**Product**
A three-phase dry-type distribution transformer, 10 kV to 400 V, for indoor substations.

**Who needs it and why**
- Factories, hospitals and apartment blocks that may not keep oil indoors.
- It stands in a locked room, up to 40 °C. No enclosure is needed (IP00).
- Volume: 300 a year.

**Rating**
- 315 kVA, 50 Hz, vector group Dyn11.
- Five voltage settings on the 10 kV side, 2.5% apart, changed with the unit dead.
- 40% more load during peaks. A 230 V, 6 A auxiliary supply is available.
- Impedance 6%, within ±10%.
- Total loss at 315 kVA: 5 kW at most.
- Winding temperature rise: 100 K at most, class F.

**Faults and tests**
- Short circuit on the 400 V side: 7.6 kA for 2 s, 16 kA peak.
- Earth fault: 7.6 kA, cleared in 0.2 s.
- 10 kV side: 28 kV AC and 75 kV impulse. 400 V side: 3 kV AC.

**Size and handling**
- At most 1300 long, 1100 deep and 1050 mm high.
- At most 1500 kg.
- Lifted by crane from above. Two lifting points must be able to carry it all.

**Site connections**
- Floor bolts M12 at 660 x 950 mm centres.
- 10 kV cables: lug for M10, pull up to 500 N.
- 400 V phases and neutral: flat ends 50 mm wide, two 13.5 mm holes 20 and 60 mm from the end, pull up to 250 N each.
- Earth: M12 stud.

**Operation**
- Volt-free contacts for temperature alarm, trip and monitoring fault.
- High-voltage terminals covered against dropped tools.

# The design

**What the rating fixes**

At 315 kVA the low-voltage (LV) side carries 455 A. Each high-voltage (HV) phase, in delta, carries 10.5 A. Peaks raise both by 40%, to 637 and 14.7 A. The mechanical cases are the short circuit, the crane lift, the cables' pull and the pressure that holds the coils.

**Turns and iron**

I choose 24 LV turns, so 231 V / 24 = 9.62 V a turn. The stepped limb has 324 cm² gross, about 311 net, and runs at 9.62 / (4.44 x 50 x 0.0311) = 1.39 T. Twenty turns would save copper but give 1.67 T, too near saturation when the network runs high. The HV side gets 1040 turns on the middle setting. The ratio is 43.33 against the ideal 43.30, and 26 turns make one 2.5% step.

The core is grain-oriented sheet 0.27 thick, mitred with a five-step lap.

**Oval coils, to fit the length**

A round limb of the same area, with the same gaps and windings, needs coils about 427 wide. Three of them, 25 apart, measure about 1330, over the 1300 limit. I stack the limb deeper instead, 145 wide by 252 deep, and wind oval coils 360 wide at 385 pitch. The frame then sets the length, 1140.

**Windings**

The LV winding is copper foil, 440 x 0.5, at 455 / 220 = 2.1 A/mm². A bar wound as a helix would climb about 18 mm a turn and leave the ends uneven. Foil uses the full height in every turn, which keeps axial fault forces low. A 10 mm air duct parts the foil into two packs of twelve turns.

The HV winding is enamelled strip, 3.15 x 1.5, at 2.2 A/mm². Each phase has two halves of 546 turns, each in four sections, cast in filled epoxy. The halves meet at a break at mid-height, where six taps come out. Taps at one end would unbalance the winding lengthwise. A bolted link bridges two taps; a switch would add contacts for a setting that is rarely changed.

Between LV and HV coils lies a gap of 33 mm, all air but for a 1.5 mm barrier in its middle. This gap also sets most of the impedance, which I estimate at 5.7%.

**Forty per cent more without more copper**

At 440 kVA the winding loss doubles (1.4² = 1.96). Holding it by copper alone would nearly double the 300 kg of conductor and take the unit to about 1640 kg. Six bought cross-flow fans, low down in front of and behind the coils, are meant to do the job instead. Together they move 3600 m³/h, and vanes aim the air at the duct mouths. A bought monitor reads a probe in each LV coil, switches the fans and gives the three contacts.

**Holding the coils without bridging the gap**

Packers along the main gap would offer a creepage path from HV to LV. So each coil end rests on four epoxy blocks with silicone pads. Hoods on the pads reach 14 mm into the gap and centre both coils and the barrier; they end short of the conductors.

Twelve M10 screws press from above with 5 kN each. The pads go from 7.5 to 6 mm and take up thermal growth, which I estimate raises the force to 7.4 kN.

**The frame as a closed loop**

Channels of S355, 100 x 48, clamp the yokes. Six tie plates, 40 x 6, join upper and lower clamps through 18 mm pins. Each plate takes two screws' force, 14.8 kN warm. With half the unit's weight on one plate as well, that is 21.4 kN: 175 MPa across the 122 mm² beside the pin, and 297 MPa bearing in the clamp's web, where 4 mm of the pin's full diameter engages. This is why the clamps are S355 and not S235.

The screws stand 33.8 mm outside the tie plates' middle, so six of them twist a clamp with 6 x 7.4 x 33.8 = 1500 N m. Doublers, boards and stepped fillers spread the clamp's seat over the yoke, and two insulated M12 bolts draw it up. End rods with inner and outer nuts close the corners without bowing the clamps.

**Terminals**

The 10 kV studs stand on epoxy posts 130 long, about 123 mm from the clamp; 75 kV impulse calls for 120. A 500 N pull gives about 16 MPa at the post's first groove. Two delta links run straight; the third bows out about 140 mm in front of them. Silicone boots are slit at the back, go on over tightened joints and are buttoned shut.

The LV bars, 50 x 5 copper, slant out under notches in the upper clamp, 22 mm clear of it. A rib bridges each notch. Every cable palm has a standoff; a 250 N pull gives 101 MPa in the bar beside the standoff's hole (250 N x 65.5 mm / 162 mm³).

**Making 300 a year**

- Frame: rolled channel and flat bar are sawn and drilled in jigs; small brackets are laser-cut. Bare seats are masked where earth current passes.
- HV coils: 900 castings a year justify proper moulds. They are cast upright under vacuum, and the terminal plate draws off sideways. Glass mesh on both faces reinforces the resin.
- Blocks are made by pressure gelation, pads and boots by compression moulding. The blocks' tabs and lips carry draft; pads and boots stretch off their cores.
- Fans, monitor, probes, lugs, sleeves and fasteners are bought.

**Order of assembly**

1. Weld and paint the frame; wind and cast the coils.
2. Stack the lower yoke and limbs, clamp them and band the limbs.
3. Set lower blocks and pads, then HV coils, barriers and LV coils. The LV coil goes last, as its bars reach over the others.
4. Add upper pads and blocks, lace the upper yoke and fit its clamps. Draw the yoke bolts, lock the end rods, then set the pressure screws.
5. Fit earthing, terminals, links and boots, then fans and monitor. Test.

**Check against the brief**

- Ratio, vector group and five settings: met by the turns, winding sense and links.
- Impedance: 5.7% estimated, inside 5.4 to 6.6; to be tested.
- Loss: rated 4.49 kW. Winding resistance alone gives 3.7 kW at 120 °C, and with core and stray loss I expect about 4.7 kW. That is under 5 kW but over my own rating, which must be raised once the stray loss is worked out; to be tested.
- Temperature rise in a 40 °C room and 40% overload: to be tested.
- Short circuit: 35 A/mm² in the foil and 37 in the HV strip (7600 A / 43.3 / 4.7 mm²) warm them by about 17 and 19 K in 2 s. The forces are to be tested.
- Voltage tests: to be tested. The booted lower delta terminals stand 112 mm above the fans' guards, short of 120; they must go 8 mm higher, which isn't in the model yet.
- Earth fault: the earthing bar keeps 108 mm² of steel at its holes. The copper strap between the upper clamps has 40 mm², but 18 at its holes, where current is already passing into the clamp. To be tested.
- Size: met, 1140 x 1000 x 937 within 1300 x 1100 x 1050.
- Mass: about 1350 kg estimated, under 1500; to be weighed.
- Lifting: not fully shown. In an upright pull two lugs carry 6.6 kN each, 25 MPa beside the hole, and the worst tie plate sees 175 MPa, with 297 at its pin, under the steel's 355. But the web pulls 5 mm off the plate's middle, and that bending has to be worked out before release. Slanted slings also bend the lugs; to be tested.
- Floor, cable and earth connections: met in size, with floor holes at 660 x 950, M10 and M12 studs and the bar ends asked for. Under the pulls, the posts' 16 MPa is far below filled epoxy's 60 or so. The bars' 101 MPa needs half-hard copper, which yields at 200; the model doesn't name the temper yet.
- Contacts: met by the monitor.
- Auxiliary supply: met. Six fans at 0.36 A and the monitor draw about 2.2 A of the 6.
- Covered HV terminals: met at the line and delta terminals, missed at the tap links, which stay bare and rely on the locked room. Before release, each HV coil needs an insulating cover over its six taps, which comes off for a change of setting.
- Volume: the processes suit 300 a year; not costed.

Two more weak spots remain. I estimate that the clamps resist 1600 N m of twist against the 1500 applied warm, which is a thin margin and needs a test. The short circuit's thrust comes on top, so the clamping must be made stronger before release, with heavier yoke bolts and end rods. The model doesn't have these changes yet: it still has the weaker clamping and the low delta terminals, and lacks the covers over the taps. The fans of a row are wired one from the next, so removing one cuts off those after it.

design.py (build123d, millimetres) builds the pieces and their assembly, and ends with product, the parts list, where each made piece names the folder of its shop programs. Its other words: bodies: what moves as one, the first standing still; joins: how the copies of a body hold; joints: a tree, each at 0 in the pose drawn; stops: copies that meet at the end of a range; order: each copy with the way it comes from, and how far; show: about six seconds of the product at work; yearly: how many are made in a year; spec: the ratings, loads, sizes and flows of such a product; drives: what moves each axis; tools: tool points with their payload; harnesses: wires and cables with their ends, holds and runs, cut to length. Part 1 of 4:

FILE: design.py
"""Three-phase cast-resin dry-type transformer, 315 kVA, 10 / 0.4 kV, Dyn11, with six cross-flow fans."""

from functools import cache
from itertools import cycle
from math import acos, atan2, ceil, cos, degrees, hypot, radians, sin, sqrt, tan

from build123d import *


# ---------------------------------------------------------------- rating
KVA, HV_VOLTS, LV_VOLTS, HZ = 315, 10000, 400, 50
HV_AMPS = round(1000 * KVA / HV_VOLTS / sqrt(3), 1)
LV_TURNS, LV_FOIL = 24, 0.5  # 9.6 V a turn, 1.4 T in the limbs
HV_TURNS, TAP_TURNS, HV_STRIP = 1040, 26, (3.15, 1.5)  # on the middle tap, and from tap to tap

# ---------------------------------------------------------------- base
BASE_CENTRES, BASE_L, BASE_W, BASE_H, BASE_WALL, BASE_FLANGE, BASE_ROOT = 660, 1000, 96, 40, 6, 7.5, 7
FLANGE_SLOPE = 0.1  # of all rolled channels
ANCHOR_Y, ANCHOR_HOLE, ANCHOR_SLOT = 475, 14, 20
SOLE_L, SOLE_W, SOLE_T = 80, 83, 6
FOOT_L, FOOT_W, FOOT_WALL, FOOT_BOLTS = 80, 40, 4, 40
FOOT_HOLE = 15  # in the clamps: it takes up the scatter of the core's stack
CORE_PAD_L, CORE_PAD_T = 148, 10
STEP_BLOCK_W, STEP_BLOCK_X, STEP_PLAY = 30, 360, 1

# ---------------------------------------------------------------- core
LIMB_PITCH, WINDOW_H = 385, 540
CORE_SHEET = 0.27
LAP_SHIFTS = (-6, -3, 0, 3, 6)  # five-step lap: how far the limbs' sheets lie above the middle
LAP_LAYER = 10  # the joint steps on after every second sheet; it is drawn in layers up to this thick
CORE_STEPS = [(145, 74), (135, 87), (125, 96), (110, 106), (95, 113), (75, 120), (50, 126)]  # sheet width, half depth of the stack
CORE_W, CORE_Y = CORE_STEPS[0][0], CORE_STEPS[-1][1]
PHASE_X = (-LIMB_PITCH, 0, LIMB_PITCH)
YOKE_SPAN = WINDOW_H + CORE_W
LOWER_Z = BASE_H + CORE_PAD_T + CORE_W / 2
UPPER_Z = LOWER_Z + YOKE_SPAN
MID_Z = LOWER_Z + YOKE_SPAN / 2
TIE_W, STRIP_W = 40, 60
TIE_T, TIE_L = 6, YOKE_SPAN + 70
PIN_D, PIN_L, PIN_SEAT, PIN_HOLE, PIN_CHAMFER, WELD_CHAMFER = 18, 10.5, 18.1, 18.5, 0.5, 3
TIE_WASHER_D, TIE_WASHER_T = 24, 6  # it covers the pin's hole
STRIP_T, STRIP_L = 2, TIE_L + 10
BAND_W, BAND_T, BAND_Z = 25, 1, (-195, -65, 65, 195)
EARTH_STRIP_X, EARTH_STRIP_Y, EARTH_STRIP_W, EARTH_STRIP_T, EARTH_STRIP_DEPTH = -130, 108, 20, 0.5, 40
EARTH_STRIP_BEND, EARTH_STRIP_END = 1, 14

# ---------------------------------------------------------------- clamps
CLAMP_L = 1140
CLAMP_H, CLAMP_W, CLAMP_WEB, CLAMP_FLANGE, CLAMP_ROOT = 100, 48, 5.3, 8.5, 8.5  # channel No. 10, GB/T 706
CLAMP_HEEL = CLAMP_FLANGE + FLANGE_SLOPE * (CLAMP_W - CLAMP_WEB) / 2  # the flange's thickness at the web
CLAMP_Y = CORE_Y + STRIP_T + TIE_T
WEB_Y, TIP_Y, GAUGE_Y = CLAMP_Y + CLAMP_WEB, CLAMP_Y + CLAMP_W, CLAMP_Y + 28
GAUGE_T = CLAMP_HEEL - FLANGE_SLOPE * (GAUGE_Y - WEB_Y)  # and on its line of holes
CLAMP_TOP = UPPER_Z + CLAMP_H / 2
FOOT_H = LOWER_Z - CLAMP_H / 2 - BASE_H
DOUBLER_L, DOUBLER_H, DOUBLER_T = 310, 80, 6
BOARD_L, BOARD_H, BOARD_T = 320, 90, CLAMP_Y - CORE_Y - DOUBLER_T
STEP_FILLER_L = 300  # it lies between two limbs
YOKE_BOLT_X, YOKE_BOLT_L, YOKE_HOLE = LIMB_PITCH / 2, 330, 18
TUBE_D, TUBE_BORE, TUBE_L = 17, 13, 272  # it ends well short of the far washer, so that the nuts load the stack alone
COLLAR_D, COLLAR_BORE, COLLAR_T = 38, 12.5, 3
ROD_X, ROD_LEAN, ROD_Z, ROD_L = 492, 8, 24, 350
ROD_SLEEVE = (11.5, 14, 220)  # bore, diameter, length: it keeps the cables off a rod's thread
ROD_PLATE_W, ROD_PLATE_H, ROD_PLATE_T, ROD_PLATE_CORNER = 34, 76, 15, 5
ROD_PLATE_BEVEL = 6  # it clears the channel's root
LUG_X, LUG_W, LUG_H, LUG_T, LUG_HOLE, LUG_HOLE_Z, LUG_CORNER = 303, 52, 79, 10, 26, 50, 8
POST_BRACKET_W, POST_BRACKET_H, POST_BRACKET_T, POST_BRACKET_CORNER = 60, 68, 10, 1.5
POST_Y = TIP_Y - 8  # the brackets stand at the flange's toe: live metal is over 120 from the frame
NOTCH_W, NOTCH_DEPTH, NOTCH_R = 110, 34, 12  # the LV bars pass the LV clamp's lower flange
RIB_L, RIB_W, RIB_T, RIB_Z = 160, 35, 8, -31  # a rib bridges each notch, so far under the web's middle
BOND_X = 518
STRAP_W, STRAP_T, STRAP_L = 20, 2, 2 * (GAUGE_Y + EARTH_STRIP_END)  # it bonds the upper clamps to each other
EARTH_X = 545  # stud M12 on the lower LV clamp
EARTH_BAR_W, EARTH_BAR_T, EARTH_BAR_BEND, EARTH_BAR_SCREWS = 40, 6, 10, 20  # it bonds the upper frame to the stud's clamp
EARTH_BAR_X, EARTH_BAR_Y = (EARTH_BAR_W - CLAMP_L) / 2, 386  # its outer face; the upright stands 170 clear of the HV coil

# ---------------------------------------------------------------- coils: ovals whose radii start from two centres at y = +-OVAL
COIL_H = 480
OVAL = 60
LINER_R, LV_R, LV_PACK, LV_DUCT, WRAP_T, FOIL_H = 88, 90, 7.5, 10, 1, 440  # two packs of foil with a duct between
DUCT_SHEET = 0.5  # on both faces of the duct
LV_FLAT, FLAT_BLEND = 4, 10  # the mandrel's flat under the lead bars
CROSSING_T, CROSSING_ANGLE = 2, 60  # the foil and its insulation, where they cross the duct
EDGE_STRIP_H = 12  # wound in beside the foil, under the resin seal
SEAL_H = (COIL_H - FOIL_H) / 2 - EDGE_STRIP_H
FILLER_H, PLUG_H = COIL_H - 2 * SEAL_H, (COIL_H - FOIL_H) / 2  # strips beside each lead bar, and a plug under its foot
FILLER_W = 12.5  # the strips taper to about 1; the resin of liner and wrap closes that step
DUCT_R = LV_R + LV_PACK + DUCT_SHEET + LV_DUCT / 2
OUTER_PACK_R = DUCT_R + LV_DUCT / 2 + DUCT_SHEET
LV_OUT = OUTER_PACK_R + LV_PACK
STICK_W, STICK_WAIST, STICK_HEAD, STICK_NECK, STICK_EDGE = 8, 5, 2.5, 4, 1.5  # the outer pack is wound tight on the sticks
STICK_ANGLES, STICK_SIDE_Y, STICK_FLAT_X = (14, 42, 70), 32, 15
HV_BORE_R, BARRIER_T = 150, 1.5
BARRIER_R = (LV_OUT + WRAP_T + HV_BORE_R - BARRIER_T) / 2
MAIN_GAPS = ((LV_OUT + WRAP_T, BARRIER_R), (BARRIER_R + BARRIER_T, HV_BORE_R))  # clear air over the windings' whole height
HV_R, COIL_EDGE = 180, 3
BOSS_Y, BOSS_W = 270, 104
SECTION_GAP, BREAK_GAP, SECTION_IN, SECTION_OUT = 6, 16, 155, 175.5
SECTION_H = 46.5  # a layer is a helix, one strip higher than its turns: 14 x 3.27, and 0.7 of play
LAYER_TURNS, ENAMEL = 13, 0.12
SECTIONS = [(11, 0.25), (11, 0.25), (11, 0.25), (9, 0.7)]  # from the break to the line end: layers, and the DMD between them
SECTION_Z = [BREAK_GAP / 2 + k * (SECTION_H + SECTION_GAP) for k in range(len(SECTIONS))]
LAYER_T = HV_STRIP[1] + ENAMEL
OUTER_MESH_T, MESH_H, MESH_HOLE, MESH_PORE = 2.5, 460, 8, 5  # glass mesh on the mandrel and over the sections
COMB_R, COMB_W, COMB_SEAT, COMB_PITCH = 152, 10, 16, 43  # the resin fills a seat on both sides of its comb
TAIL_D, TAIL_BARE_D, TAIL_BEND, LEAD_SOCKET, SOCKET_D = 5.5, 4.4, 4, 5, 4.5  # the doubled strip in its glass sleeve, and bare
TAIL_PITCH, TERMINAL_RUN_Y, TAP_RUN_Y = 14, 243.5, 247  # the tails' spacing, and where they run in the boss
PACKER_H, PACKER_W, PACKER_L, PACKER_PLAY = 15.6, 12, 450, 0.2  # between limb and LV coil; each is dressed to its gap and bedded in resin
SIDE_PACKER_H = 14
PACKER_R = LINER_R - PACKER_PLAY - PACKER_H / 2
TERMINAL_Z, TERMINAL_CONE = 146, (51, 49, 12)  # foot, top, height
TAP_PITCH, TAP_CONE = 50, (31, 24, 16)
TAPS = [((-1) ** (k + 1) * TAP_PITCH / 2, (2.5 - k) * TAP_PITCH / 2) for k in range(6)]  # the left column taps the upper half winding
MIDDLE_TAPS, OUTER_TAPS = (2, 3), (0, 1, 4, 5)
PROUD = 1  # inserts stand out of the resin
TERMINAL_Y, TAP_Y = BOSS_Y + TERMINAL_CONE[2] + PROUD, BOSS_Y + TAP_CONE[2] + PROUD
TERMINAL_INSERT, TAP_INSERT = (10, 22, 35, 22), (8, 16, 32, 15)  # thread, diameter, length, thread depth
POST_INSERT, STANDOFF_INSERT = (10, 20, 42, 22), (8, 16, 25, 15)
GROOVE_W, GROOVE_DEPTH, INSERT_END_R, MOUTH, DRILL_POINT = 4, 1.5, 3, 0.25, 118
TAP_PLATE_W, TAP_PLATE_H, TAP_PLATE_T, TAP_PLATE_CORNER, TAP_PLATE_FROM, TAP_PLATE_Z = 83, 110, 0.5, 4, 54, 17

# ---------------------------------------------------------------- coil supports
BLOCK_ANGLE, BLOCK_W, BLOCK_CORNER, PRESS_R = 42, 55, 3, 141
BLOCK_R, LOWER_FOOT_R, UPPER_BLOCK_H = 192, 184, 29
BLOCK_LIP_W, BLOCK_LIP_H, BLOCK_LIP_EDGE = 7, 10, 2  # the blocks reach over the coil's edge
PAD_T, PAD_SET = 7.5, 6  # free and squeezed; silicone of 50 Shore A, which takes up the warm coil's growth
PAD_INSET = 1
HOOD_W, HOOD_H, HOOD_LAND, HOOD_LEAD, HOOD_SQUEEZE = 26, 20, 11, 3, 0.8  # the pad's hoods over the tabs; each is squeezed so much in its gap
LOWER_BLOCK_H = (YOKE_SPAN - COIL_H - CLAMP_H) / 2 - PAD_SET
TAB_L, TAB_W, TAB_H, TAB_TAPER, LIP_DRAFT = 11, 20, 18, 8, 1
PEG_D, PEG_HOLE, SHIM_D, SHIM_T, SHIM_SEAT = 12, 13, 36, 6, 36.6
PRESS_X, PRESS_Y = PRESS_R * sin(radians(BLOCK_ANGLE)), OVAL + PRESS_R * cos(radians(BLOCK_ANGLE))
PRESS_SCREW_L = 50  # a hexagon screw that stands on its head, which a spanner takes from the side

# ---------------------------------------------------------------- HV connections
POST_Z, POST_L, POST_D, POST_FOOT_D, POST_ROOT_D = 886, 130, 52, 46, 34
SHED_FROM, SHED_PITCH, SHEDS, SHED_T, SHED_SLOPE, SHED_EDGE = 40, 15, 5, 4, 2, 1.5
LINE_STUD_L, LINE_STUD_IN = 45, 20  # stud M10 for the supply cable's lug
SLEEVE_D, HV_CABLE_D = 15, 14.5
LINK_D, LINK_WALL, SLEEVE_BORE = 10, 1.5, 9.5
LINK_ANGLE, LINK_SPAN = degrees(atan2(2 * TERMINAL_Z, LIMB_PITCH)), hypot(2 * TERMINAL_Z, LIMB_PITCH)
BOW_Y, BOW_RISE, BOW_BEND, BOW_ANGLES = 440, 60, 30, (-23, 172)  # the long link bows out over the short ones
PALM_W, PALM_T, PALM_L, PALM_HOLE = 20, 3, 14, 10.5  # lug M10
PALM_SLOT = 3  # in the short links' lugs: it takes up the scatter of the coils' places
BARREL_FROM, BARREL_L, BARREL_DEPTH = 22, 26, 22
LINK_BARREL, LEAD_BARREL = (13, LINK_D + 0.2), (10, 7)  # outside, bore: brazed on a link, and crimped on 25 mm2
KNEE_X, KNEE_FROM = 16, 10
SHORT_LINK_L, LONG_LINK_FROM = LINK_SPAN - 2 * (BARREL_FROM + BARREL_L - BARREL_DEPTH), KNEE_FROM + BARREL_L - BARREL_DEPTH
TAP_LINK_W, TAP_LINK_T = 20, 3
TAP_SPAN, TAP_ANGLE = hypot(TAP_PITCH, TAP_PITCH / 2), degrees(atan2(1, 2))
CAP_D, CAP_TOP_D, CAP_H, CAP_EDGE, CAP_DIMPLE = 22, 21, 9, 2, (9, 11, 2)  # the dimple's floor, mouth and depth
CAP_FLATS, CAP_SKIRT = 12.5, (16.6, 16.4)  # its pocket for a bolt's head; the skirt's bore at its mouth and its floor
SPOUT_D, SPOUT_L, BOW_SPOUT_L, CROWN_TAPER, CROWN_EDGE = 21, 70, 50, 1, 3
BOOT_WALL, BOOT_STRETCH, SPOUT_BORE, SLIT_W = 2, 0.05, 14.5, 1.2  # buttoned shut, a spout's bore is 14.1 and grips its conductor
FLAP_T, FLAP_W, BUTTON_HOLE, BUTTON_FROM = 2, 8, 2.8, 5  # a flap on each side of a slit; the buttons stand so far from skirt and mouth
BUTTON_D, BUTTON_HEAD, BUTTON_BARB = 3, (7, 1.5), (5, 2, 3)  # the head's diameter and height; the barb's foot, tip and length
COIL_BOOT = (52, -12, 39, 21, 6, (24, 4))  # diameter and place of the rim and of the top, from the terminal's face; edge radius; crown
LINE_BOOT = (56, -16, 55, 28, 4, (24, 7))
LEAD_ANGLES, LINE_ANGLES = (BOW_ANGLES[0] + 180, 143, 143), (33, 28, 21)

# ---------------------------------------------------------------- LV connections
BAR_W, BAR_T, BAR_BEND = 50, 5, 6
START_Y, PHASE_Y = OVAL + LV_R - LV_FLAT - BAR_T, OVAL + LV_OUT - LV_FLAT
BAR_KNEE_Z, BAR_SLOPE, BAR_TOP_Z, BAR_END_Y = 727, 30, 917.5, 360  # the bars slant out over 20 clear of the clamp and 30 of the HV coil
BAR_END_HOLES = (20, 60)  # bar end 50: holes of 13.5, from the end
STANDOFF_L, STANDOFF_D, STANDOFF_X, STANDOFF_Z = 70, 40, 245, 882
STANDOFF_ROOT_D, STANDOFF_GROOVE, STANDOFF_STUD_IN = 30, 10, 11
STANDOFF_BRACKET_W, STANDOFF_BRACKET_H, STANDOFF_BRACKET_T, STANDOFF_BRACKET_CORNER = 50, 47, 6, 5
BRACE_FROM, BRACE_W, BRACE_T = 55, 15, 10  # a spacer and a binding brace each coil's two bars, so far up the slant
NEUTRAL_Y, RISE_Y, RISER_X, LAP = WEB_Y + STANDOFF_L, TIP_Y + STANDOFF_L, LIMB_PITCH / 2 - 30, 12.5
RISER_JOG_Z, PALM_X = 846, (*PHASE_X, RISER_X)  # each of the four palms has a standoff

# ---------------------------------------------------------------- fans
RAIL_L, RAIL_W, RAIL_WALL, TRAY_W = 1000, 30, 3, 162
INNER_RAIL_L = 1056
FAN_PITCH, FAN_Y, FAN_Z = 353, 349, 116  # a second row of three stands on the LV side
FAN_L, FAN_W, FAN_TOP, FAN_SHEET, FAN_FLANGE, FAN_CORNER = 280, 152, 83, 1.5, 14, 3
FAN_BOTTOM = BASE_H + RAIL_WALL - FAN_Z
FAN_INSIDE, FAN_OPEN, FAN_BACK = FAN_L - 2 * FAN_SHEET, FAN_L - 2 * FAN_FLANGE, FAN_W / 2 - FAN_SHEET
SILL_H, FLANGE_HOLE, FLANGE_HOLE_Z, FAN_HEAD_D, FAN_HEAD_H = 32, 5, 72, 7, 2.5
FAN_HOLES, FAN_HOLE_D = (264, 128), 7.5
FAN_WELD_NUT = (10, 10, 5)  # DIN 928 M6, in each end plate's bottom flange: the outer edge is screwed down from under its rail
FAN_EAR, FAN_EAR_H, FAN_EAR_X = (30, 24, 3), 14, 162  # two angle feet at its inner edge are screwed down from above
SCROLL_R, SCROLL_LIP, SCROLL_RIBS, SCROLL_RIB_R = 70, 8, (5, 16), 1.2
PLATE_SCREW_R, PLATE_SCREW_ANGLE = 75, 143
SCROLL_SCREWS, GUIDE_GAP, TONGUE_Z, TONGUE_TIP = (120, 180, 240), 4, 20, (50.5, 32)
GUARD_Z, GUARD_T, GUARD_RIM, GUARD_SLOT, GUARD_SLOTS, GUARD_SLOT_Y = 78, 1, 2, (4, 11), 31, 65.5
VANES, VANE_PITCH, VANE_L, VANE_RISE = 4, 10.5, 12, 8  # they aim the air at the mouths of the coil's ducts
INLET_FLOOR, INLET_SLOT, INLET_PITCH, INLET_ROWS, INLET_WEB = FAN_BOTTOM + 10, 7, 9, (9, 7), 6  # rows in its back and its floor
IMPELLER_D, IMPELLER_L, IMPELLER_BAYS, DISC_T = 110, 264, 3, 1.2
BLADES, BLADE_R, BLADE_W, BLADE_T, BLADE_ANGLE = 24, 48, 13, 0.8, 35
FAN_SHAFT_D, FAN_BORE, FAN_FLOAT, MOTOR_BORE_L, BEARING_BORE_L = 8, 8.06, 0.2, 16, 7.5
MOTOR_D, MOTOR_L, MOTOR_EDGE, MOTOR_DISH, MOTOR_DISH_DEPTH = 96, 21, 3, (27, 24, 14, 12), 3  # the dish's radii, from outside
MOTOR_EAR, MOTOR_EAR_T, MOTOR_EAR_R, MOTOR_SCREW_R = (20, 13), 2, 51, 55
BEARING_FLANGE_D, BEARING_CAP, BEARING_SCREW_R = 60, (38, 34, 9), 24.5  # the cap's foot, top and height
FAN_BLOCK, FAN_BLOCK_Z, POLE_PITCH, POLE_W, POLE_DEPTH, POLE_SCREW_D = (20, 36, 18), 60, 11, 9, 4, 6
CAPACITOR, CAPACITOR_Y, CAPACITOR_Z, CAPACITOR_LEAD_D, MOTOR_LEAD_D = (14, 37, 25), 24, 64, 2, 6
CONDUIT_D, CONDUIT_HOLE, CONDUIT_WALL, CONDUIT_L, CONDUIT_AT = 16, 16.2, 1.5, FAN_L + 2, (-54, 63)

# ---------------------------------------------------------------- monitor and plates
MONITOR_X, MONITOR_Z, MONITOR = -505, 450, (130, 70, 96)  # on the earthing bar, away from the LV bars and the coils' hot air
PANEL_W, MONITOR_SHEET, MONITOR_SCREWS, BRACKET_H, BRACKET_SCREWS = 130, 3, 60, 140, 120
MONITOR_EDGE, MONITOR_THREAD, DISPLAY, DISPLAY_Z, KEY_D, KEY_PITCH, KEY_Z, KEYS, RELIEF = 5, 10, (90, 32, 2), 16, 12, 24, -24, 4, 1.5
RATING_Z, RATING_H, RATING_T, RATING_SCREWS, PANEL_CORNER = 610, 100, 1.5, 70, 4
PANEL_SCREW_Z = [z + s * span / 2 for z, span in ((MONITOR_Z, BRACKET_SCREWS), (RATING_Z, RATING_SCREWS)) for s in (-1, 1)]
PROBE_ANGLE, PROBE_D, PROBE_L, PROBE_HEAD = 22, 5, 60, (9, 10)
POCKET_D, POCKET_BORE, POCKET_L = 9.9, PROBE_D + 0.2, PROBE_L + 10
PROBE_X, PROBE_Y = DUCT_R * sin(radians(PROBE_ANGLE)), OVAL + DUCT_R * cos(radians(PROBE_ANGLE))
WEB_GROMMET, FEED_GROMMET = (20, 13, CLAMP_WEB), (13.5, 5.5, CLAMP_WEB)  # hole, bore, wall
PROBE_GROMMET, BLANKING_GROMMET = (10, 3.5, RIB_T), (CONDUIT_HOLE, 0, FAN_SHEET)
GROMMET_FLANGE, GROMMET_BEAD, GROMMET_LIP = 2.5, 0.75, 2
MOUNTS, MOUNT_PITCH, END_MOUNT_X = 9, LIMB_PITCH / 4, -445
MOUNT_W, MOUNT_H, MOUNT_T, MOUNT_CORNER, MOUNT_EYE, MOUNT_EYE_Z = 20, 16, 3, 3, 6, 9
PE_SCREW_X, PE_SCREW_Z = EARTH_BAR_X - 10, 330
CABLE_X, CABLE_Z = -545, 795  # the cables pass the clamps' webs

# ---------------------------------------------------------------- standard parts
CLEAR = {4: 4.5, 6: 6.6, 8: 9, 10: 11, 12: 13.5}  # ISO 273, medium
PITCHES = {4: 0.7, 6: 1, 8: 1.25, 10: 1.5, 12: 1.75}
LEAD_IN, ROD_CHAMFER = 1, 0.6
HEX = {6: (10, 4, 5.2), 8: (13, 5.3, 6.8), 10: (16, 6.4, 8.4), 12: (18, 7.5, 10.8)}  # across flats, head, nut
THIN_NUT_H, WELD_NUT = 5, (19, 10)  # ISO 4035 M10; DIN 929 M12: across flats, height
WELD_NUT_PILOT, WELD_NUT_HOLE = (12, 14.7, 1.4), 14.8  # its collar's bore, diameter and height, and the hole that centres it
CLINCH_NUT, CLINCH_SHANK = (6, 11, 4), (6, 8.7, 0.9)  # M6: bore, diameter, height
WASHER = {10: (10.5, 20, 2), 12: (13, 24, 2.5)}  # ISO 7089
LARGE_WASHER = (13, 37, 3)  # ISO 7093 for M12
SERRATED, SERRATIONS = {4: (4.3, 8, 0.5), 6: (6.4, 11, 0.7)}, 12  # DIN 6798 A, pressed flat
CONICAL = {8: (8.4, 18, 2), 10: (10.5, 23, 2.5)}  # DIN 6796, pressed flat
SPLIT_WASHER = (12.2, 21.1, 2.5)  # DIN 127 B for M12, pressed flat
TAPER_WASHER_W, TAPER_WASHER_T = 28, 3.4  # GB/T 853 for M12, thickness at the hole

UP = (Align.CENTER, Align.CENTER, Align.MIN)
DOWN = (Align.CENTER, Align.CENTER, Align.MAX)
BOTH = (-1, 1)
FRONT, REAR, UNDER = Rot(90, 0, 0), Rot(-90, 0, 0), Rot(180, 0, 0)  # a piece's z toward -y, +y, -z
SIDES = (Rot(0, 0, 0), Rot(0, 0, 180))  # HV side, LV side
X_WAY, Y_WAY, Z_WAY, DOWNWARD = [1, 0, 0], [0, 1, 0], [0, 0, 1], [0, 0, -1]


# ================================================================ shared features
def oval(r, flat=None):
    """A coil's outline, with a flat at y = flat on the LV side."""
    with BuildSketch() as outline:
        SlotCenterToCenter(2 * OVAL, 2 * r, rotation=90)
        if flat:
            with Locations((0, flat)):
                Rectangle(2 * r, r, align=(Align.CENTER, Align.MIN), mode=Mode.SUBTRACT)
            fillet(outline.vertices().group_by(Axis.Y)[-1], FLAT_BLEND)
    return outline.sketch


def radial(angle, r, way=-1):
    """On the oval's end toward way, angle from its middle toward +x; x points outward."""
    return Pos(0, way * OVAL, 0) * Rot(0, 0, way * (90 - angle)) * Pos(r, 0, 0)


def flank_angle(r, width, reach):
    """Where the flank from a raised flat meets the oval, in degrees from the flat's middle."""
    return degrees(atan2(width / 2, reach - OVAL) + acos(r / hypot(width / 2, reach - OVAL)))


def nosed_oval(r, width, reach, way=-1):
    """A coil's outline with a raised flat at y = way x reach, and straight flanks."""
    a = radians(flank_angle(r, width, reach))
    x, y = r * sin(a), way * (OVAL + r * cos(a))
    with BuildSketch() as outline:
        with BuildLine():
            Polyline((-x, y), (-width / 2, way * reach), (width / 2, way * reach), (x, y))
            for s in BOTH:
                TangentArc((s * r, way * OVAL), (s * x, y), tangent=(0, way))
                Line((s * r, way * OVAL), (s * r, -way * OVAL))
            ThreePointArc((-r, -way * OVAL), (0, -way * (OVAL + r)), (r, -way * OVAL))
        make_face()
    return outline.sketch


def channel(plane, height, width, web, flange, root):
    """A rolled channel with its back on the plane's y axis and its flanges toward +x; flange is their mean thickness."""
    h, rise = height / 2, FLANGE_SLOPE * (width - web) / 2
    heel, toe = (web, h - flange - rise), (width, h - flange + rise)
    half = [heel, toe, (width, h), (0, h)]
    with BuildSketch(plane) as section:
        Polygon(*half, *[(x, -y) for x, y in half[::-1]], align=None)
        for (x, y), radius in ((heel, root), (toe, root / 2)):
            fillet([section.vertices().sort_by_distance((x, s * y))[0] for s in BOTH], radius)
    return section.sketch


def bent_section(points, t, r):
    """The edge of a strip that is bent along its middle line (y, z)."""
    middle = [Vector(p) for p in points]
    normals = [(b - a).normalized().rotate(Axis.Z, 90) for a, b in zip(middle, middle[1:])]
    mitres = [(a + b) / (1 + a.dot(b)) for a, b in zip(normals, normals[1:])]
    shifts = [n * (t / 2) for n in (normals[0], *mitres, normals[-1])]
    with BuildSketch(Plane.YZ) as section:
        Polygon(*[p - s for p, s in zip(middle, shifts)], *[p + s for p, s in zip(middle, shifts)][::-1], align=None)
        for p, s, a, b in zip(middle[1:], shifts[1:], normals, normals[1:]):
            inward = s if a.cross(b).Z > 0 else -s
            fillet(section.vertices().sort_by_distance(p + inward)[0], r)
            fillet(section.vertices().sort_by_distance(p - inward)[0], r + t)
    return section.sketch


@cache
def ring(bore, d, length):
    with BuildPart() as part:
        Cylinder(d / 2, length, align=UP)
        if bore:
            Hole(bore / 2)
    return part.part


def cross_holes(d, places):
    """Circles at (x, z), to be cut along y."""
    with BuildSketch(Plane.XZ) as circles:
        with Locations(*places):
            Circle(d / 2)
    return circles.sketch


def upright_holes(d, z, places):
    """Circles at (x, y), to be cut along z."""
    with BuildSketch(Plane.XY.offset(z)) as circles:
        with Locations(*places):
            Circle(d / 2)
    return circles.sketch


def drillings(holes, depth):
    """What the drill takes out. Each row of holes is (diameter or thread, the drill's way, places where it enters)."""
    with BuildPart() as cores:
        for size, along, places in holes:
            with Locations(*[Plane(place, z_dir=along) for place in places]):
                Cylinder(float(str(size).lstrip("M")) / 2, depth, align=UP)
    return cores.part


# ================================================================ standard parts
def hexagon(flats, height):
    corner, drop = flats / 2 / cos(radians(30)), 0.06 * flats
    with BuildPart() as part:
        with BuildSketch():
            RegularPolygon(corner, 6)
        extrude(amount=height)
        with BuildSketch(Plane.XZ):
            Polygon((0, 0), (corner + 0.2, 0), (corner + 0.2, height - drop), (0.48 * flats, height), (0, height), align=None)
        revolve(axis=Axis.Z, mode=Mode.INTERSECT)
    return part.part


@cache
def make_bolt(d, length):
    with BuildPart() as part:
        add(hexagon(*HEX[d][:2]))
        Cylinder(d / 2, length, align=DOWN)
    return part.part


@cache
def nut(d, flats, height):
    with BuildPart() as part:
        add(hexagon(flats, height))
        Hole(d / 2)
    return part.part


def make_nut(d):
    return nut(d, HEX[d][0], HEX[d][2])


def make_thin_nut():
    return nut(10, HEX[10][0], THIN_NUT_H)


def make_weld_nut():
    with BuildPart() as part:
        add(nut(12, *WELD_NUT))
        with Locations(UNDER):
            add(ring(*WELD_NUT_PILOT))
    return part.part


def make_clinch_nut():
    with BuildPart() as part:
        add(ring(*CLINCH_NUT))
        with Locations(UNDER):
            add(ring(*CLINCH_SHANK))
    return part.part


def make_washer(d):
    return ring(*WASHER[d])


def make_large_washer():
    return ring(*LARGE_WASHER)


def make_conical_washer(d):
    return ring(*CONICAL[d])


@cache
def make_spring_washer():
    _, outside, t = SPLIT_WASHER
    with BuildPart() as part:
        add(ring(*SPLIT_WASHER))
        Box(outside, t / 2, t, align=(Align.MIN, Align.CENTER, Align.MIN), mode=Mode.SUBTRACT)
    return part.part


def make_taper_washer():
    """It gives a bolt's head a level seat, z = 0, inside a flange whose toe lies toward -y."""
    w, rise = TAPER_WASHER_W / 2, FLANGE_SLOPE * TAPER_WASHER_W / 2
    with BuildPart() as part:
        with BuildSketch(Plane.YZ):
            Polygon((w, 0), (-w, 0), (-w, -TAPER_WASHER_T - rise), (w, rise - TAPER_WASHER_T), align=None)
        extrude(amount=w, both=True)
        Hole(CLEAR[12] / 2)
    return part.part


@cache
def make_serrated_washer(d):
    """Its teeth bite through to the metal and keep an earth joint tight."""
    bore, outside, t = SERRATED[d]
    with BuildPart() as part:
        with BuildSketch():
            Circle(outside / 2)
            with PolarLocations(outside / 2, SERRATIONS):
                Rectangle((outside - bore) / 2, t / 2, mode=Mode.SUBTRACT)
        extrude(amount=t)
        Hole(bore / 2)
    return part.part


@cache
def make_rod(d, length, key=0):
    """Threaded rod, or with a key socket a set screw."""
    with BuildPart() as part:
        Cylinder(d / 2, length, align=DOWN)
        chamfer(part.edges().filter_by(GeomType.CIRCLE), ROD_CHAMFER)
        if key:
            with BuildSketch():
                RegularPolygon(key / 2, 6, major_radius=False)
            extrude(amount=-key, mode=Mode.SUBTRACT)
    return part.part


@cache
def make_cap_screw(d, length, head, key):
    with BuildPart() as part:
        Cylinder(head / 2, d, align=UP)
        chamfer(part.edges().sort_by(Axis.Z)[-1], d / 10)
        Cylinder(d / 2, length, align=DOWN)
        with BuildSketch(Plane.XY.offset(d)):
            RegularPolygon(key / 2, 6, major_radius=False)
        extrude(amount=-d / 2, mode=Mode.SUBTRACT)
    return part.part


@cache
def make_pan_screw(d, length, height):
    with BuildPart() as part:
        Cylinder(d, height, align=UP)
        fillet(part.edges().sort_by(Axis.Z)[-1], height / 2)
        Cylinder(d / 2, length, align=DOWN)
        with BuildSketch(Plane.XY.offset(height)):
            Rectangle(d, d / 4)
            Rectangle(d / 4, d)
        extrude(amount=-height / 2, mode=Mode.SUBTRACT)
    return part.part


# ================================================================ base
BASE_HOLES = [
    (ANCHOR_HOLE, DOWNWARD, [(0, s * ANCHOR_Y, BASE_H) for s in BOTH]),
    (WELD_NUT_HOLE, DOWNWARD, [(k * FOOT_BOLTS / 2, s * GAUGE_Y, BASE_H) for s in BOTH for k in BOTH]),
    ("M6", DOWNWARD, [(0, s * FAN_Y + k * FAN_HOLES[1] / 2, BASE_H) for s in BOTH for k in BOTH]),  # for the fan rails
]
RAIL_GAUGE = (TRAY_W - FAN_HOLES[1]) / 2
RAIL_SEATS = (FAN_HOLE_D, Z_WAY, [(s * BASE_CENTRES / 2, RAIL_GAUGE, 0) for s in BOTH])
RAIL_BOLTS, RAIL_NUTS = [[(k * FAN_PITCH + s * x, RAIL_GAUGE, 0) for k in (-1, 0, 1) for s in BOTH] for x in (FAN_HOLES[0] / 2, FAN_EAR_X)]
RAIL_HOLES, INNER_RAIL_HOLES = [RAIL_SEATS, (FAN_HOLE_D, Z_WAY, RAIL_BOLTS)], [RAIL_SEATS, (CLINCH_SHANK[1], Z_WAY, RAIL_NUTS)]


def base_section():
    return channel(Plane((0, 0, BASE_H), x_dir=DOWNWARD, z_dir=Y_WAY), BASE_W, BASE_H, BASE_WALL, BASE_FLANGE, BASE_ROOT)


def make_base_channel():
    with BuildPart() as part:
        extrude(base_section(), BASE_L / 2, both=True)
        add(drillings(BASE_HOLES, BASE_WALL), mode=Mode.SUBTRACT)
    return part.part


def make_sole_plate():
    """Its origin is the anchor bolt's place."""
    end = BASE_L / 2 - ANCHOR_Y
    with BuildPart() as part:
        with BuildSketch():
            with Locations((0, -end)):
                Rectangle(SOLE_W, SOLE_L, align=(Align.CENTER, Align.MIN))
                SlotCenterToCenter(2 * end, ANCHOR_SLOT, rotation=90, mode=Mode.SUBTRACT)
        extrude(amount=SOLE_T)
    return part.part


def make_foot():
    with BuildPart() as part:
        with BuildSketch():
            RectangleRounded(FOOT_L, FOOT_W, 2 * FOOT_WALL)
            RectangleRounded(FOOT_L - 2 * FOOT_WALL, FOOT_W - 2 * FOOT_WALL, FOOT_WALL, mode=Mode.SUBTRACT)
        extrude(amount=FOOT_H)
    return part.part


def make_core_pad():
    with BuildPart() as part:
        Box(BASE_W, CORE_PAD_L, CORE_PAD_T, align=UP)
    return part.part


STEP_BLOCK_Y = CORE_STEPS[0][1] + STEP_PLAY
STEP_BLOCK_L = CORE_Y - STEP_PLAY - STEP_BLOCK_Y
TREADS = [(y + STEP_PLAY - STEP_BLOCK_Y, LOWER_Z - width / 2 - BASE_H) for (_, y), (width, _) in zip(CORE_STEPS, CORE_STEPS[1:])]  # from y, height


def make_step_block():
    """It carries the lower yoke's narrow packets on a base channel"""
    with BuildPart() as part:
        with BuildSketch(Plane.YZ):
            for y, height in TREADS:
                with Locations((y, 0)):
                    Rectangle(STEP_BLOCK_L - y, height, align=Align.MIN)
        extrude(amount=STEP_BLOCK_W / 2, both=True)
    return part.part


def rail(length, holes):
    """An angle with its heel on the x axis."""
    with BuildPart() as part:
        with BuildSketch(Plane.YZ):
            Rectangle(RAIL_W, RAIL_WALL, align=Align.MIN)
            Rectangle(RAIL_WALL, RAIL_W, align=Align.MIN)
        extrude(amount=length / 2, both=True)
        add(drillings(holes, RAIL_WALL), mode=Mode.SUBTRACT)
    return part.part


def make_fan_rail():
    return rail(RAIL_L, RAIL_HOLES)


def make_inner_fan_rail():
    return rail(INNER_RAIL_L, INNER_RAIL_HOLES)


# ================================================================ core
def core_layers():
    """From the stack's middle outward: sheet width, where the layer begins, and its thickness."""
    start = 0
    for width, depth in CORE_STEPS:
        count = ceil((depth - start) / LAP_LAYER)
        t = (depth - start) / count
        yield from ((width, start + k * t, t) for k in range(count))
        start = depth


def stepped(outline):
    """Packets of sheets along y; outline gives a sheet's corners (x, z) from half its width and its step of the lap."""
    with BuildPart() as part:
        for (width, y, t), shift in zip(core_layers(), cycle(LAP_SHIFTS)):
            with BuildSketch(Plane.XZ.offset(y)):
                Polygon(*outline(width / 2, shift), align=None)
            extrude(amount=t, dir=Plane.XZ.z_dir)
        mirror(about=Plane.XZ)
    return part.part


def yoke(way):
    """Mitred at 45 degrees and notched for the middle limb; way points to the window."""

    def sheet(h, shift):
        cut = -way * shift
        half = [(LIMB_PITCH + h - cut, -way * h), (LIMB_PITCH - h - cut, way * h), (h + cut, way * h)]
        return [*half, (0, shift), *[(-x, z) for x, z in half[::-1]]]

    with BuildPart() as part:
        add(stepped(sheet))
        extrude(cross_holes(YOKE_HOLE, [(s * YOKE_BOLT_X, 0) for s in BOTH]), CORE_Y, both=True, mode=Mode.SUBTRACT)
    return part.part


def make_lower_yoke():
    return yoke(1)


def make_upper_yoke():
    with BuildPart() as part:
        add(yoke(-1))
        with Locations((EARTH_STRIP_X, EARTH_STRIP_Y, CLAMP_H / 2 - EARTH_STRIP_DEPTH)):
            Box(EARTH_STRIP_W, EARTH_STRIP_T, EARTH_STRIP_DEPTH, align=UP, mode=Mode.SUBTRACT)  # the sheets part for the earth strip
    return part.part


def limb(end):
    """The sheets of a packet are alike; end gives the corners of their upper end, from the yoke's middle."""
    return stepped(lambda h, shift: [(x, shift + s * (YOKE_SPAN / 2 + z)) for s in BOTH for x, z in end(h)[::s]])


def make_outer_limb():
    return limb(lambda h: [(h, -h), (-h, h)])


def make_middle_limb():
    return limb(lambda h: [(h, -h), (0, 0), (-h, -h)])


def make_limb_band():
    """Glass tape, drawn tight over the steps' corners and the tie plates."""
    quarter = [(w / 2, y) for w, y in CORE_STEPS[:5]] + [(STRIP_W / 2, CORE_Y + STRIP_T), (TIE_W / 2, CLAMP_Y)]
    half = quarter + [(-x, y) for x, y in quarter[::-1]]
    with BuildPart() as part:
        with BuildSketch():
            limb = Polygon(*half, *[(-x, -y) for x, y in half], align=None)
            offset(amount=BAND_T)
            add(limb, mode=Mode.SUBTRACT)
        extrude(amount=BAND_W / 2, both=True)
    return part.part


def make_tie_plate():
    """The pins are welded in chamfers at its back, z = 0, and the beads are dressed flush."""
    with BuildPart() as part:
        Box(TIE_W, TIE_L, TIE_T, align=UP)
        with Locations(UNDER), GridLocations(0, YOKE_SPAN, 1, 2):
            CounterSinkHole(PIN_SEAT / 2, PIN_SEAT / 2 + WELD_CHAMFER, counter_sink_angle=90)
    return part.part


def make_tie_pin():
    """It passes the coil pressure and the lifting load from a clamp's web to the tie plate"""
    with BuildPart() as part:
        Cylinder(PIN_D / 2, PIN_L, align=DOWN)
        chamfer(part.edges().sort_by(Axis.Z)[-1], PIN_CHAMFER)
        CounterSinkHole(8 / 2, 8 / 2 + MOUTH, counter_sink_angle=90)  # M8
    return part.part


def make_tie_washer():
    return ring(CLEAR[8], TIE_WASHER_D, TIE_WASHER_T)


def make_tie_strip():
    with BuildPart() as part:
        Box(STRIP_W, STRIP_L, STRIP_T, align=UP)
    return part.part


def make_clamp_board():
    with BuildPart() as part:
        Box(BOARD_L, BOARD_H, BOARD_T, align=UP)
        Hole(YOKE_HOLE / 2)
    return part.part


def step_filler_section():
    """From the board's face, z = 0, down to the yoke's second and third packet."""
    with BuildSketch(Plane.YZ) as section:
        for (_, depth), (width, _) in zip(CORE_STEPS[-3:], CORE_STEPS[-2:]):
            with Locations((BOARD_H / 2, 0)):
                Rectangle((BOARD_H - width) / 2 - STEP_PLAY, CORE_Y - depth, align=Align.MAX)
    return section.sketch


def make_step_filler():
    """One along each edge of a board seats the clamp over its doubler's whole height, so that the coil pressure cannot roll it"""
    with BuildPart() as part:
        extrude(step_filler_section(), STEP_FILLER_L / 2, both=True)
    return part.part


def make_bolt_tube():
    return ring(TUBE_BORE, TUBE_D, TUBE_L)


def make_insulating_washer():
    return ring(COLLAR_BORE, COLLAR_D, COLLAR_T)


EARTH_STRIP_LINE = [(EARTH_STRIP_END, EARTH_STRIP_T / 2), (EARTH_STRIP_Y - GAUGE_Y, EARTH_STRIP_T / 2), (EARTH_STRIP_Y - GAUGE_Y, -EARTH_STRIP_DEPTH)]


def make_earth_strip():
    """Its origin is its bolt's place on the clamp's top."""
    with BuildPart() as part:
        extrude(bent_section(EARTH_STRIP_LINE, EARTH_STRIP_T, EARTH_STRIP_BEND), EARTH_STRIP_W / 2, both=True)
        Hole(CLEAR[8] / 2)
    return part.part


# ================================================================ clamps
ROD_PLACES = [(s * (ROD_X - k * ROD_LEAN), k * ROD_Z) for s in BOTH for k in BOTH]
PRESS_PLACES = [(x + s * PRESS_X, CLAMP_Y - PRESS_Y) for x in PHASE_X for s in BOTH]
GAUGE = CLAMP_Y - GAUGE_Y


def in_web(size, places):
    return size, [0, -1, 0], [(x, 0, z) for x, z in places]


def in_top(size, places):
    return size, DOWNWARD, [(x, y, CLAMP_H / 2) for x, y in places]


def in_bottom(size, places):
    return size, Z_WAY, [(x, y, -CLAMP_H / 2) for x, y in places]


CLAMP_HOLES = [
    in_web(YOKE_HOLE, [(s * YOKE_BOLT_X, 0) for s in BOTH]),
    in_web(PIN_HOLE, [(x, 0) for x in PHASE_X]),
    in_web(CLEAR[12], ROD_PLACES),
]
FOOT_HOLES = in_bottom(FOOT_HOLE, [((s * BASE_CENTRES + k * FOOT_BOLTS) / 2, GAUGE) for s in BOTH for k in BOTH])
EARTH_BAR_SEAT = in_top("M8", [(s * EARTH_BAR_SCREWS / 2 - EARTH_BAR_X, GAUGE) for s in BOTH])
LOWER_CLAMP_HOLES = CLAMP_HOLES + [in_top(PEG_HOLE, PRESS_PLACES), FOOT_HOLES]
LOWER_HV_HOLES = LOWER_CLAMP_HOLES + [in_web(FEED_GROMMET[0], [(CABLE_X, 0)])]
HV_CLAMP_HOLES = CLAMP_HOLES + [in_bottom("M10", PRESS_PLACES), in_top("M8", [(BOND_X, GAUGE)])]
# The LV clamps are fitted turned about z
LOWER_LV_HOLES = LOWER_CLAMP_HOLES + [in_web(FEED_GROMMET[0], [(-CABLE_X, 0)]), in_web(CLEAR[12], [(-EARTH_X, 0)]), EARTH_BAR_SEAT]
LV_CLAMP_HOLES = CLAMP_HOLES + [
    in_web(WEB_GROMMET[0], [(-CABLE_X, CABLE_Z - UPPER_Z)]),
    in_web("M8", [(s * STANDOFF_X, 0) for s in BOTH]),
    in_bottom("M10", PRESS_PLACES),
    in_top("M8", [(-EARTH_STRIP_X, GAUGE), (-BOND_X, GAUGE)]),
    EARTH_BAR_SEAT,
]


def clamp_section():
    """Its back lies on y = 0, and its flanges point toward -y."""
    return channel(Plane((0, 0, 0), x_dir=(0, -1, 0), z_dir=X_WAY), CLAMP_H, CLAMP_W, CLAMP_WEB, CLAMP_FLANGE, CLAMP_ROOT)


def clamp(holes):
    with BuildPart() as part:
        extrude(clamp_section(), CLAMP_L / 2, both=True)
        add(drillings(holes, CLAMP_HEEL), mode=Mode.SUBTRACT)
    return part.part


def make_lower_hv_clamp():
    return clamp(LOWER_HV_HOLES)


def make_lower_lv_clamp():
    return clamp(LOWER_LV_HOLES)


def make_upper_hv_clamp():
    return clamp(HV_CLAMP_HOLES)


def make_upper_lv_clamp():
    with BuildPart() as part:
        add(clamp(LV_CLAMP_HOLES))
        with BuildSketch(Plane.XY.offset(-CLAMP_H / 2)):
            with Locations(*[(x, -CLAMP_W) for x in PHASE_X]):
                RectangleRounded(NOTCH_W, 2 * NOTCH_DEPTH, NOTCH_R)
        extrude(amount=CLAMP_HEEL, mode=Mode.SUBTRACT)
    return part.part


DOUBLER_HOLES = [(YOKE_HOLE, Z_WAY, [(0, 0, 0)])]
TAPPED_DOUBLER_HOLES = DOUBLER_HOLES + [("M8", Z_WAY, [(STANDOFF_X - YOKE_BOLT_X, 0, 0)])]  # tapped with the web, for a standoff's stud


def doubler(holes):
    """It is welded all round on a clamp's back, and takes the twist of the pressure screws to the yoke bolt"""
    with BuildPart() as part:
        Box(DOUBLER_L, DOUBLER_H, DOUBLER_T, align=UP)
        add(drillings(holes, DOUBLER_T), mode=Mode.SUBTRACT)
    return part.part


def make_web_doubler():
    return doubler(DOUBLER_HOLES)


def make_tapped_doubler():
    return doubler(TAPPED_DOUBLER_HOLES)


RIB_Y = WEB_Y + RIB_W / 2
RIB_HOLES = [(PROBE_GROMMET[0], Z_WAY, [(PROBE_X, PROBE_Y - RIB_Y, 0)])]


def make_clamp_rib():
    """It carries the lower flange's load over a notch. The probe's cable goes up through it, clear of the bars"""
    with BuildPart() as part:
        Box(RIB_L, RIB_W, RIB_T, align=UP)
        add(drillings(RIB_HOLES, RIB_T), mode=Mode.SUBTRACT)
    return part.part


ROD_PLATE_HOLES = [(-k * ROD_LEAN, k * ROD_Z) for k in BOTH]


def make_rod_plate():
    """Its back, z = 0, lies on a clamp's web."""
    w, h = ROD_PLATE_W / 2, ROD_PLATE_H / 2
    lean = h * ROD_LEAN / ROD_Z
    with BuildPart() as part:
        with BuildSketch() as outline:
            Polygon((lean - w, -h), (lean + w, -h), (w - lean, h), (-w - lean, h), align=None)
            fillet(outline.vertices(), ROD_PLATE_CORNER)
        extrude(amount=ROD_PLATE_T)
        with BuildSketch(Plane.YZ):
            with GridLocations(ROD_PLATE_H, 0, 2, 1):
                RegularPolygon(ROD_PLATE_BEVEL, 4)
        extrude(amount=ROD_PLATE_W, both=True, mode=Mode.SUBTRACT)
        with Locations(*ROD_PLATE_HOLES):
            Hole(CLEAR[12] / 2)
    return part.part


def make_left_rod_plate():
    with BuildPart() as part:
        mirror(make_rod_plate(), about=Plane.YZ)
    return part.part


def pierced_plate(width, height, t, corner, hole, hole_y):
    """It is welded on by its edge y = 0."""
    with BuildPart() as part:
        with BuildSketch() as outline:
            Rectangle(width, height, align=(Align.CENTER, Align.MIN))
            chamfer(outline.vertices().group_by(Axis.Y)[-1], corner)
        extrude(amount=t)
        with Locations((0, hole_y)):
            Hole(hole / 2)
    return part.part


def make_lifting_lug():
    return pierced_plate(LUG_W, LUG_H, LUG_T, LUG_CORNER, LUG_HOLE, LUG_HOLE_Z)


def make_post_bracket():
    return pierced_plate(POST_BRACKET_W, POST_BRACKET_H, POST_BRACKET_T, POST_BRACKET_CORNER, CLEAR[10], POST_Z - CLAMP_TOP)


def make_standoff_bracket():
    return pierced_plate(STANDOFF_BRACKET_W, STANDOFF_BRACKET_H, STANDOFF_BRACKET_T, STANDOFF_BRACKET_CORNER, CLEAR[8], STANDOFF_Z - CLAMP_TOP)


def make_rod_sleeve():
    return ring(*ROD_SLEEVE)

# ================================================================ earthing
STRAP_HOLES = [(CLEAR[10], Z_WAY, [(0, s * GAUGE_Y, 0) for s in BOTH])]  # wide for M8: they take up the scatter of the core's stack
EARTH_BAR_FEET = [(s * EARTH_BAR_SCREWS / 2, GAUGE_Y, level + CLAMP_H / 2) for level in (LOWER_Z, UPPER_Z) for s in BOTH]
ARM_Y, ARM_Z = (WEB_Y, EARTH_BAR_Y - EARTH_BAR_T / 2), [level + (CLAMP_H + EARTH_BAR_T) / 2 for level in (LOWER_Z, UPPER_Z)]
EARTH_BAR_LINE = [(y, z) for z, s in zip(ARM_Z, (1, -1)) for y in ARM_Y[::s]]
EARTH_BAR_HOLES = [
    (CLEAR[10], Z_WAY, EARTH_BAR_FEET),
    ("M6", [0, -1, 0], [*[(0, EARTH_BAR_Y, z) for z in PANEL_SCREW_Z], (PE_SCREW_X - EARTH_BAR_X, EARTH_BAR_Y, PE_SCREW_Z)]),
]


def make_bonding_strap():
    with BuildPart() as part:
        Box(STRAP_W, STRAP_L, STRAP_T, align=UP)
        add(drillings(STRAP_HOLES, STRAP_T), mode=Mode.SUBTRACT)
    return part.part


def make_earthing_bar():
    """It joins the LV clamps outside the coils, and carries the monitor and its cables; y and z are the product's."""
    with BuildPart() as part:
        extrude(bent_section(EARTH_BAR_LINE, EARTH_BAR_T, EARTH_BAR_BEND), EARTH_BAR_W / 2, both=True)
        add(drillings(EARTH_BAR_HOLES, EARTH_BAR_T), mode=Mode.SUBTRACT)
    return part.part


# ================================================================ LV coil
def pack_section(r, build=LV_PACK):
    with BuildSketch() as section:
        add(oval(r + build, OVAL + r + build - LV_FLAT))
        add(oval(r, OVAL + r - LV_FLAT), mode=Mode.SUBTRACT)
    return section.sketch


def oval_tube(outside, inside, height=COIL_H):
    with BuildPart() as part:
        extrude(outside, height / 2, both=True)
        extrude(inside, height / 2, both=True, mode=Mode.SUBTRACT)
    return part.part


def bar_room(outside, inside):
    """What a lead bar and its two fillers take up."""
    with BuildSketch() as room:
        add(outside)
        add(inside, mode=Mode.SUBTRACT)
        Rectangle(BAR_W + 2 * FILLER_W, 2 * BOSS_Y, mode=Mode.INTERSECT)
    return room.sketch


def start_room():
    return bar_room(oval(LV_R, START_Y + BAR_T), oval(LV_R, START_Y))


def phase_room():
    return bar_room(nosed_oval(LV_OUT, BAR_W, PHASE_Y + BAR_T, 1), oval(LV_OUT, PHASE_Y))


def make_lv_liner():
    with BuildPart() as part:
        add(oval_tube(oval(LV_R, START_Y + BAR_T), oval(LINER_R, START_Y - (LV_R - LINER_R))))
        extrude(start_room(), COIL_H / 2, both=True, mode=Mode.SUBTRACT)
    return part.part


def foil_crossing():
    """Where the foil crosses the duct."""
    with BuildSketch() as crossing:
        with Locations((DUCT_R, 0)):
            Rectangle(3 * LV_DUCT, CROSSING_T, rotation=CROSSING_ANGLE)
    return crossing.sketch


# The foil runs anticlockwise seen from above, from the start bar to the phase bar.
# One unbroken foil makes both packs; they are two pieces, as the duct is built between them
def make_inner_lv_winding():
    with BuildPart() as part:
        with BuildSketch():
            add(pack_section(LV_R))
            add(foil_crossing())
            add(pack_section(OUTER_PACK_R), mode=Mode.SUBTRACT)
        extrude(amount=FOIL_H / 2, both=True)
    return part.part


def make_outer_lv_winding():
    with BuildPart() as part:
        extrude(pack_section(OUTER_PACK_R), FOIL_H / 2, both=True)
    return part.part


def duct_sheet(r):
    """It covers the foil toward the duct, and dams the resin of the end seals."""
    with BuildPart() as part:
        extrude(pack_section(r, DUCT_SHEET), COIL_H / 2, both=True)
        extrude(foil_crossing(), FOIL_H / 2, both=True, mode=Mode.SUBTRACT)
    return part.part


def make_inner_duct_sheet():
    return duct_sheet(LV_R + LV_PACK)


def make_outer_duct_sheet():
    return duct_sheet(OUTER_PACK_R - DUCT_SHEET)


def edge_strip(r):
    with BuildPart() as part:
        extrude(pack_section(r), EDGE_STRIP_H / 2, both=True)
    return part.part


def make_inner_edge_strip():
    return edge_strip(LV_R)


def make_outer_edge_strip():
    return edge_strip(OUTER_PACK_R)


def wedge_section(room):
    with BuildSketch() as section:
        add(room)
        with Locations((BAR_W / 2, OVAL)):
            Rectangle(HV_R, HV_R, align=Align.MIN, mode=Mode.INTERSECT)
    return section.sketch


def filler(room):
    """It fills the wedge beside a bar, and its ends are the floor of the end seals."""
    with BuildPart() as part:
        extrude(wedge_section(room), FILLER_H / 2, both=True)
    return part.part


def make_inner_filler():
    return filler(start_room())


def make_outer_filler():
    return filler(phase_room())


def make_bar_plug():
    with BuildPart() as part:
        Box(BAR_W, PLUG_H, BAR_T, align=UP)
    return part.part


def end_seal(r, room, bar_y):
    """It is potted over a pack and its fillers, up to the bar or its plug."""
    with BuildPart() as part:
        extrude(pack_section(r), SEAL_H / 2, both=True)
        extrude(room, SEAL_H / 2, both=True)
        with Locations((0, bar_y + BAR_T / 2, 0)):
            Box(BAR_W, BAR_T, SEAL_H, mode=Mode.SUBTRACT)
    return part.part


def make_inner_end_seal():
    return end_seal(LV_R, start_room(), START_Y)


def make_outer_end_seal():
    return end_seal(OUTER_PACK_R, phase_room(), PHASE_Y)


def make_lv_wrap():
    with BuildPart() as part:
        add(oval_tube(nosed_oval(LV_OUT + WRAP_T, BAR_W + WRAP_T / 2, PHASE_Y + BAR_T + WRAP_T, 1), oval(LV_OUT, PHASE_Y)))
        extrude(phase_room(), COIL_H / 2, both=True, mode=Mode.SUBTRACT)
    return part.part


def make_barrier_cylinder():
    return oval_tube(oval(BARRIER_R + BARRIER_T), oval(BARRIER_R))


def stick_section():
    """A dogbone; x lies across the duct."""
    h, w, waist = LV_DUCT / 2, STICK_W / 2, STICK_WAIST / 2
    quarter = [(h, w - STICK_EDGE), (h - STICK_EDGE, w), (h - STICK_HEAD, w), (h - STICK_NECK, waist)]
    half = quarter + [(-x, y) for x, y in quarter[::-1]]
    with BuildSketch() as section:
        Polygon(*half, *[(-x, -y) for x, y in half], align=None)
    return section.sketch
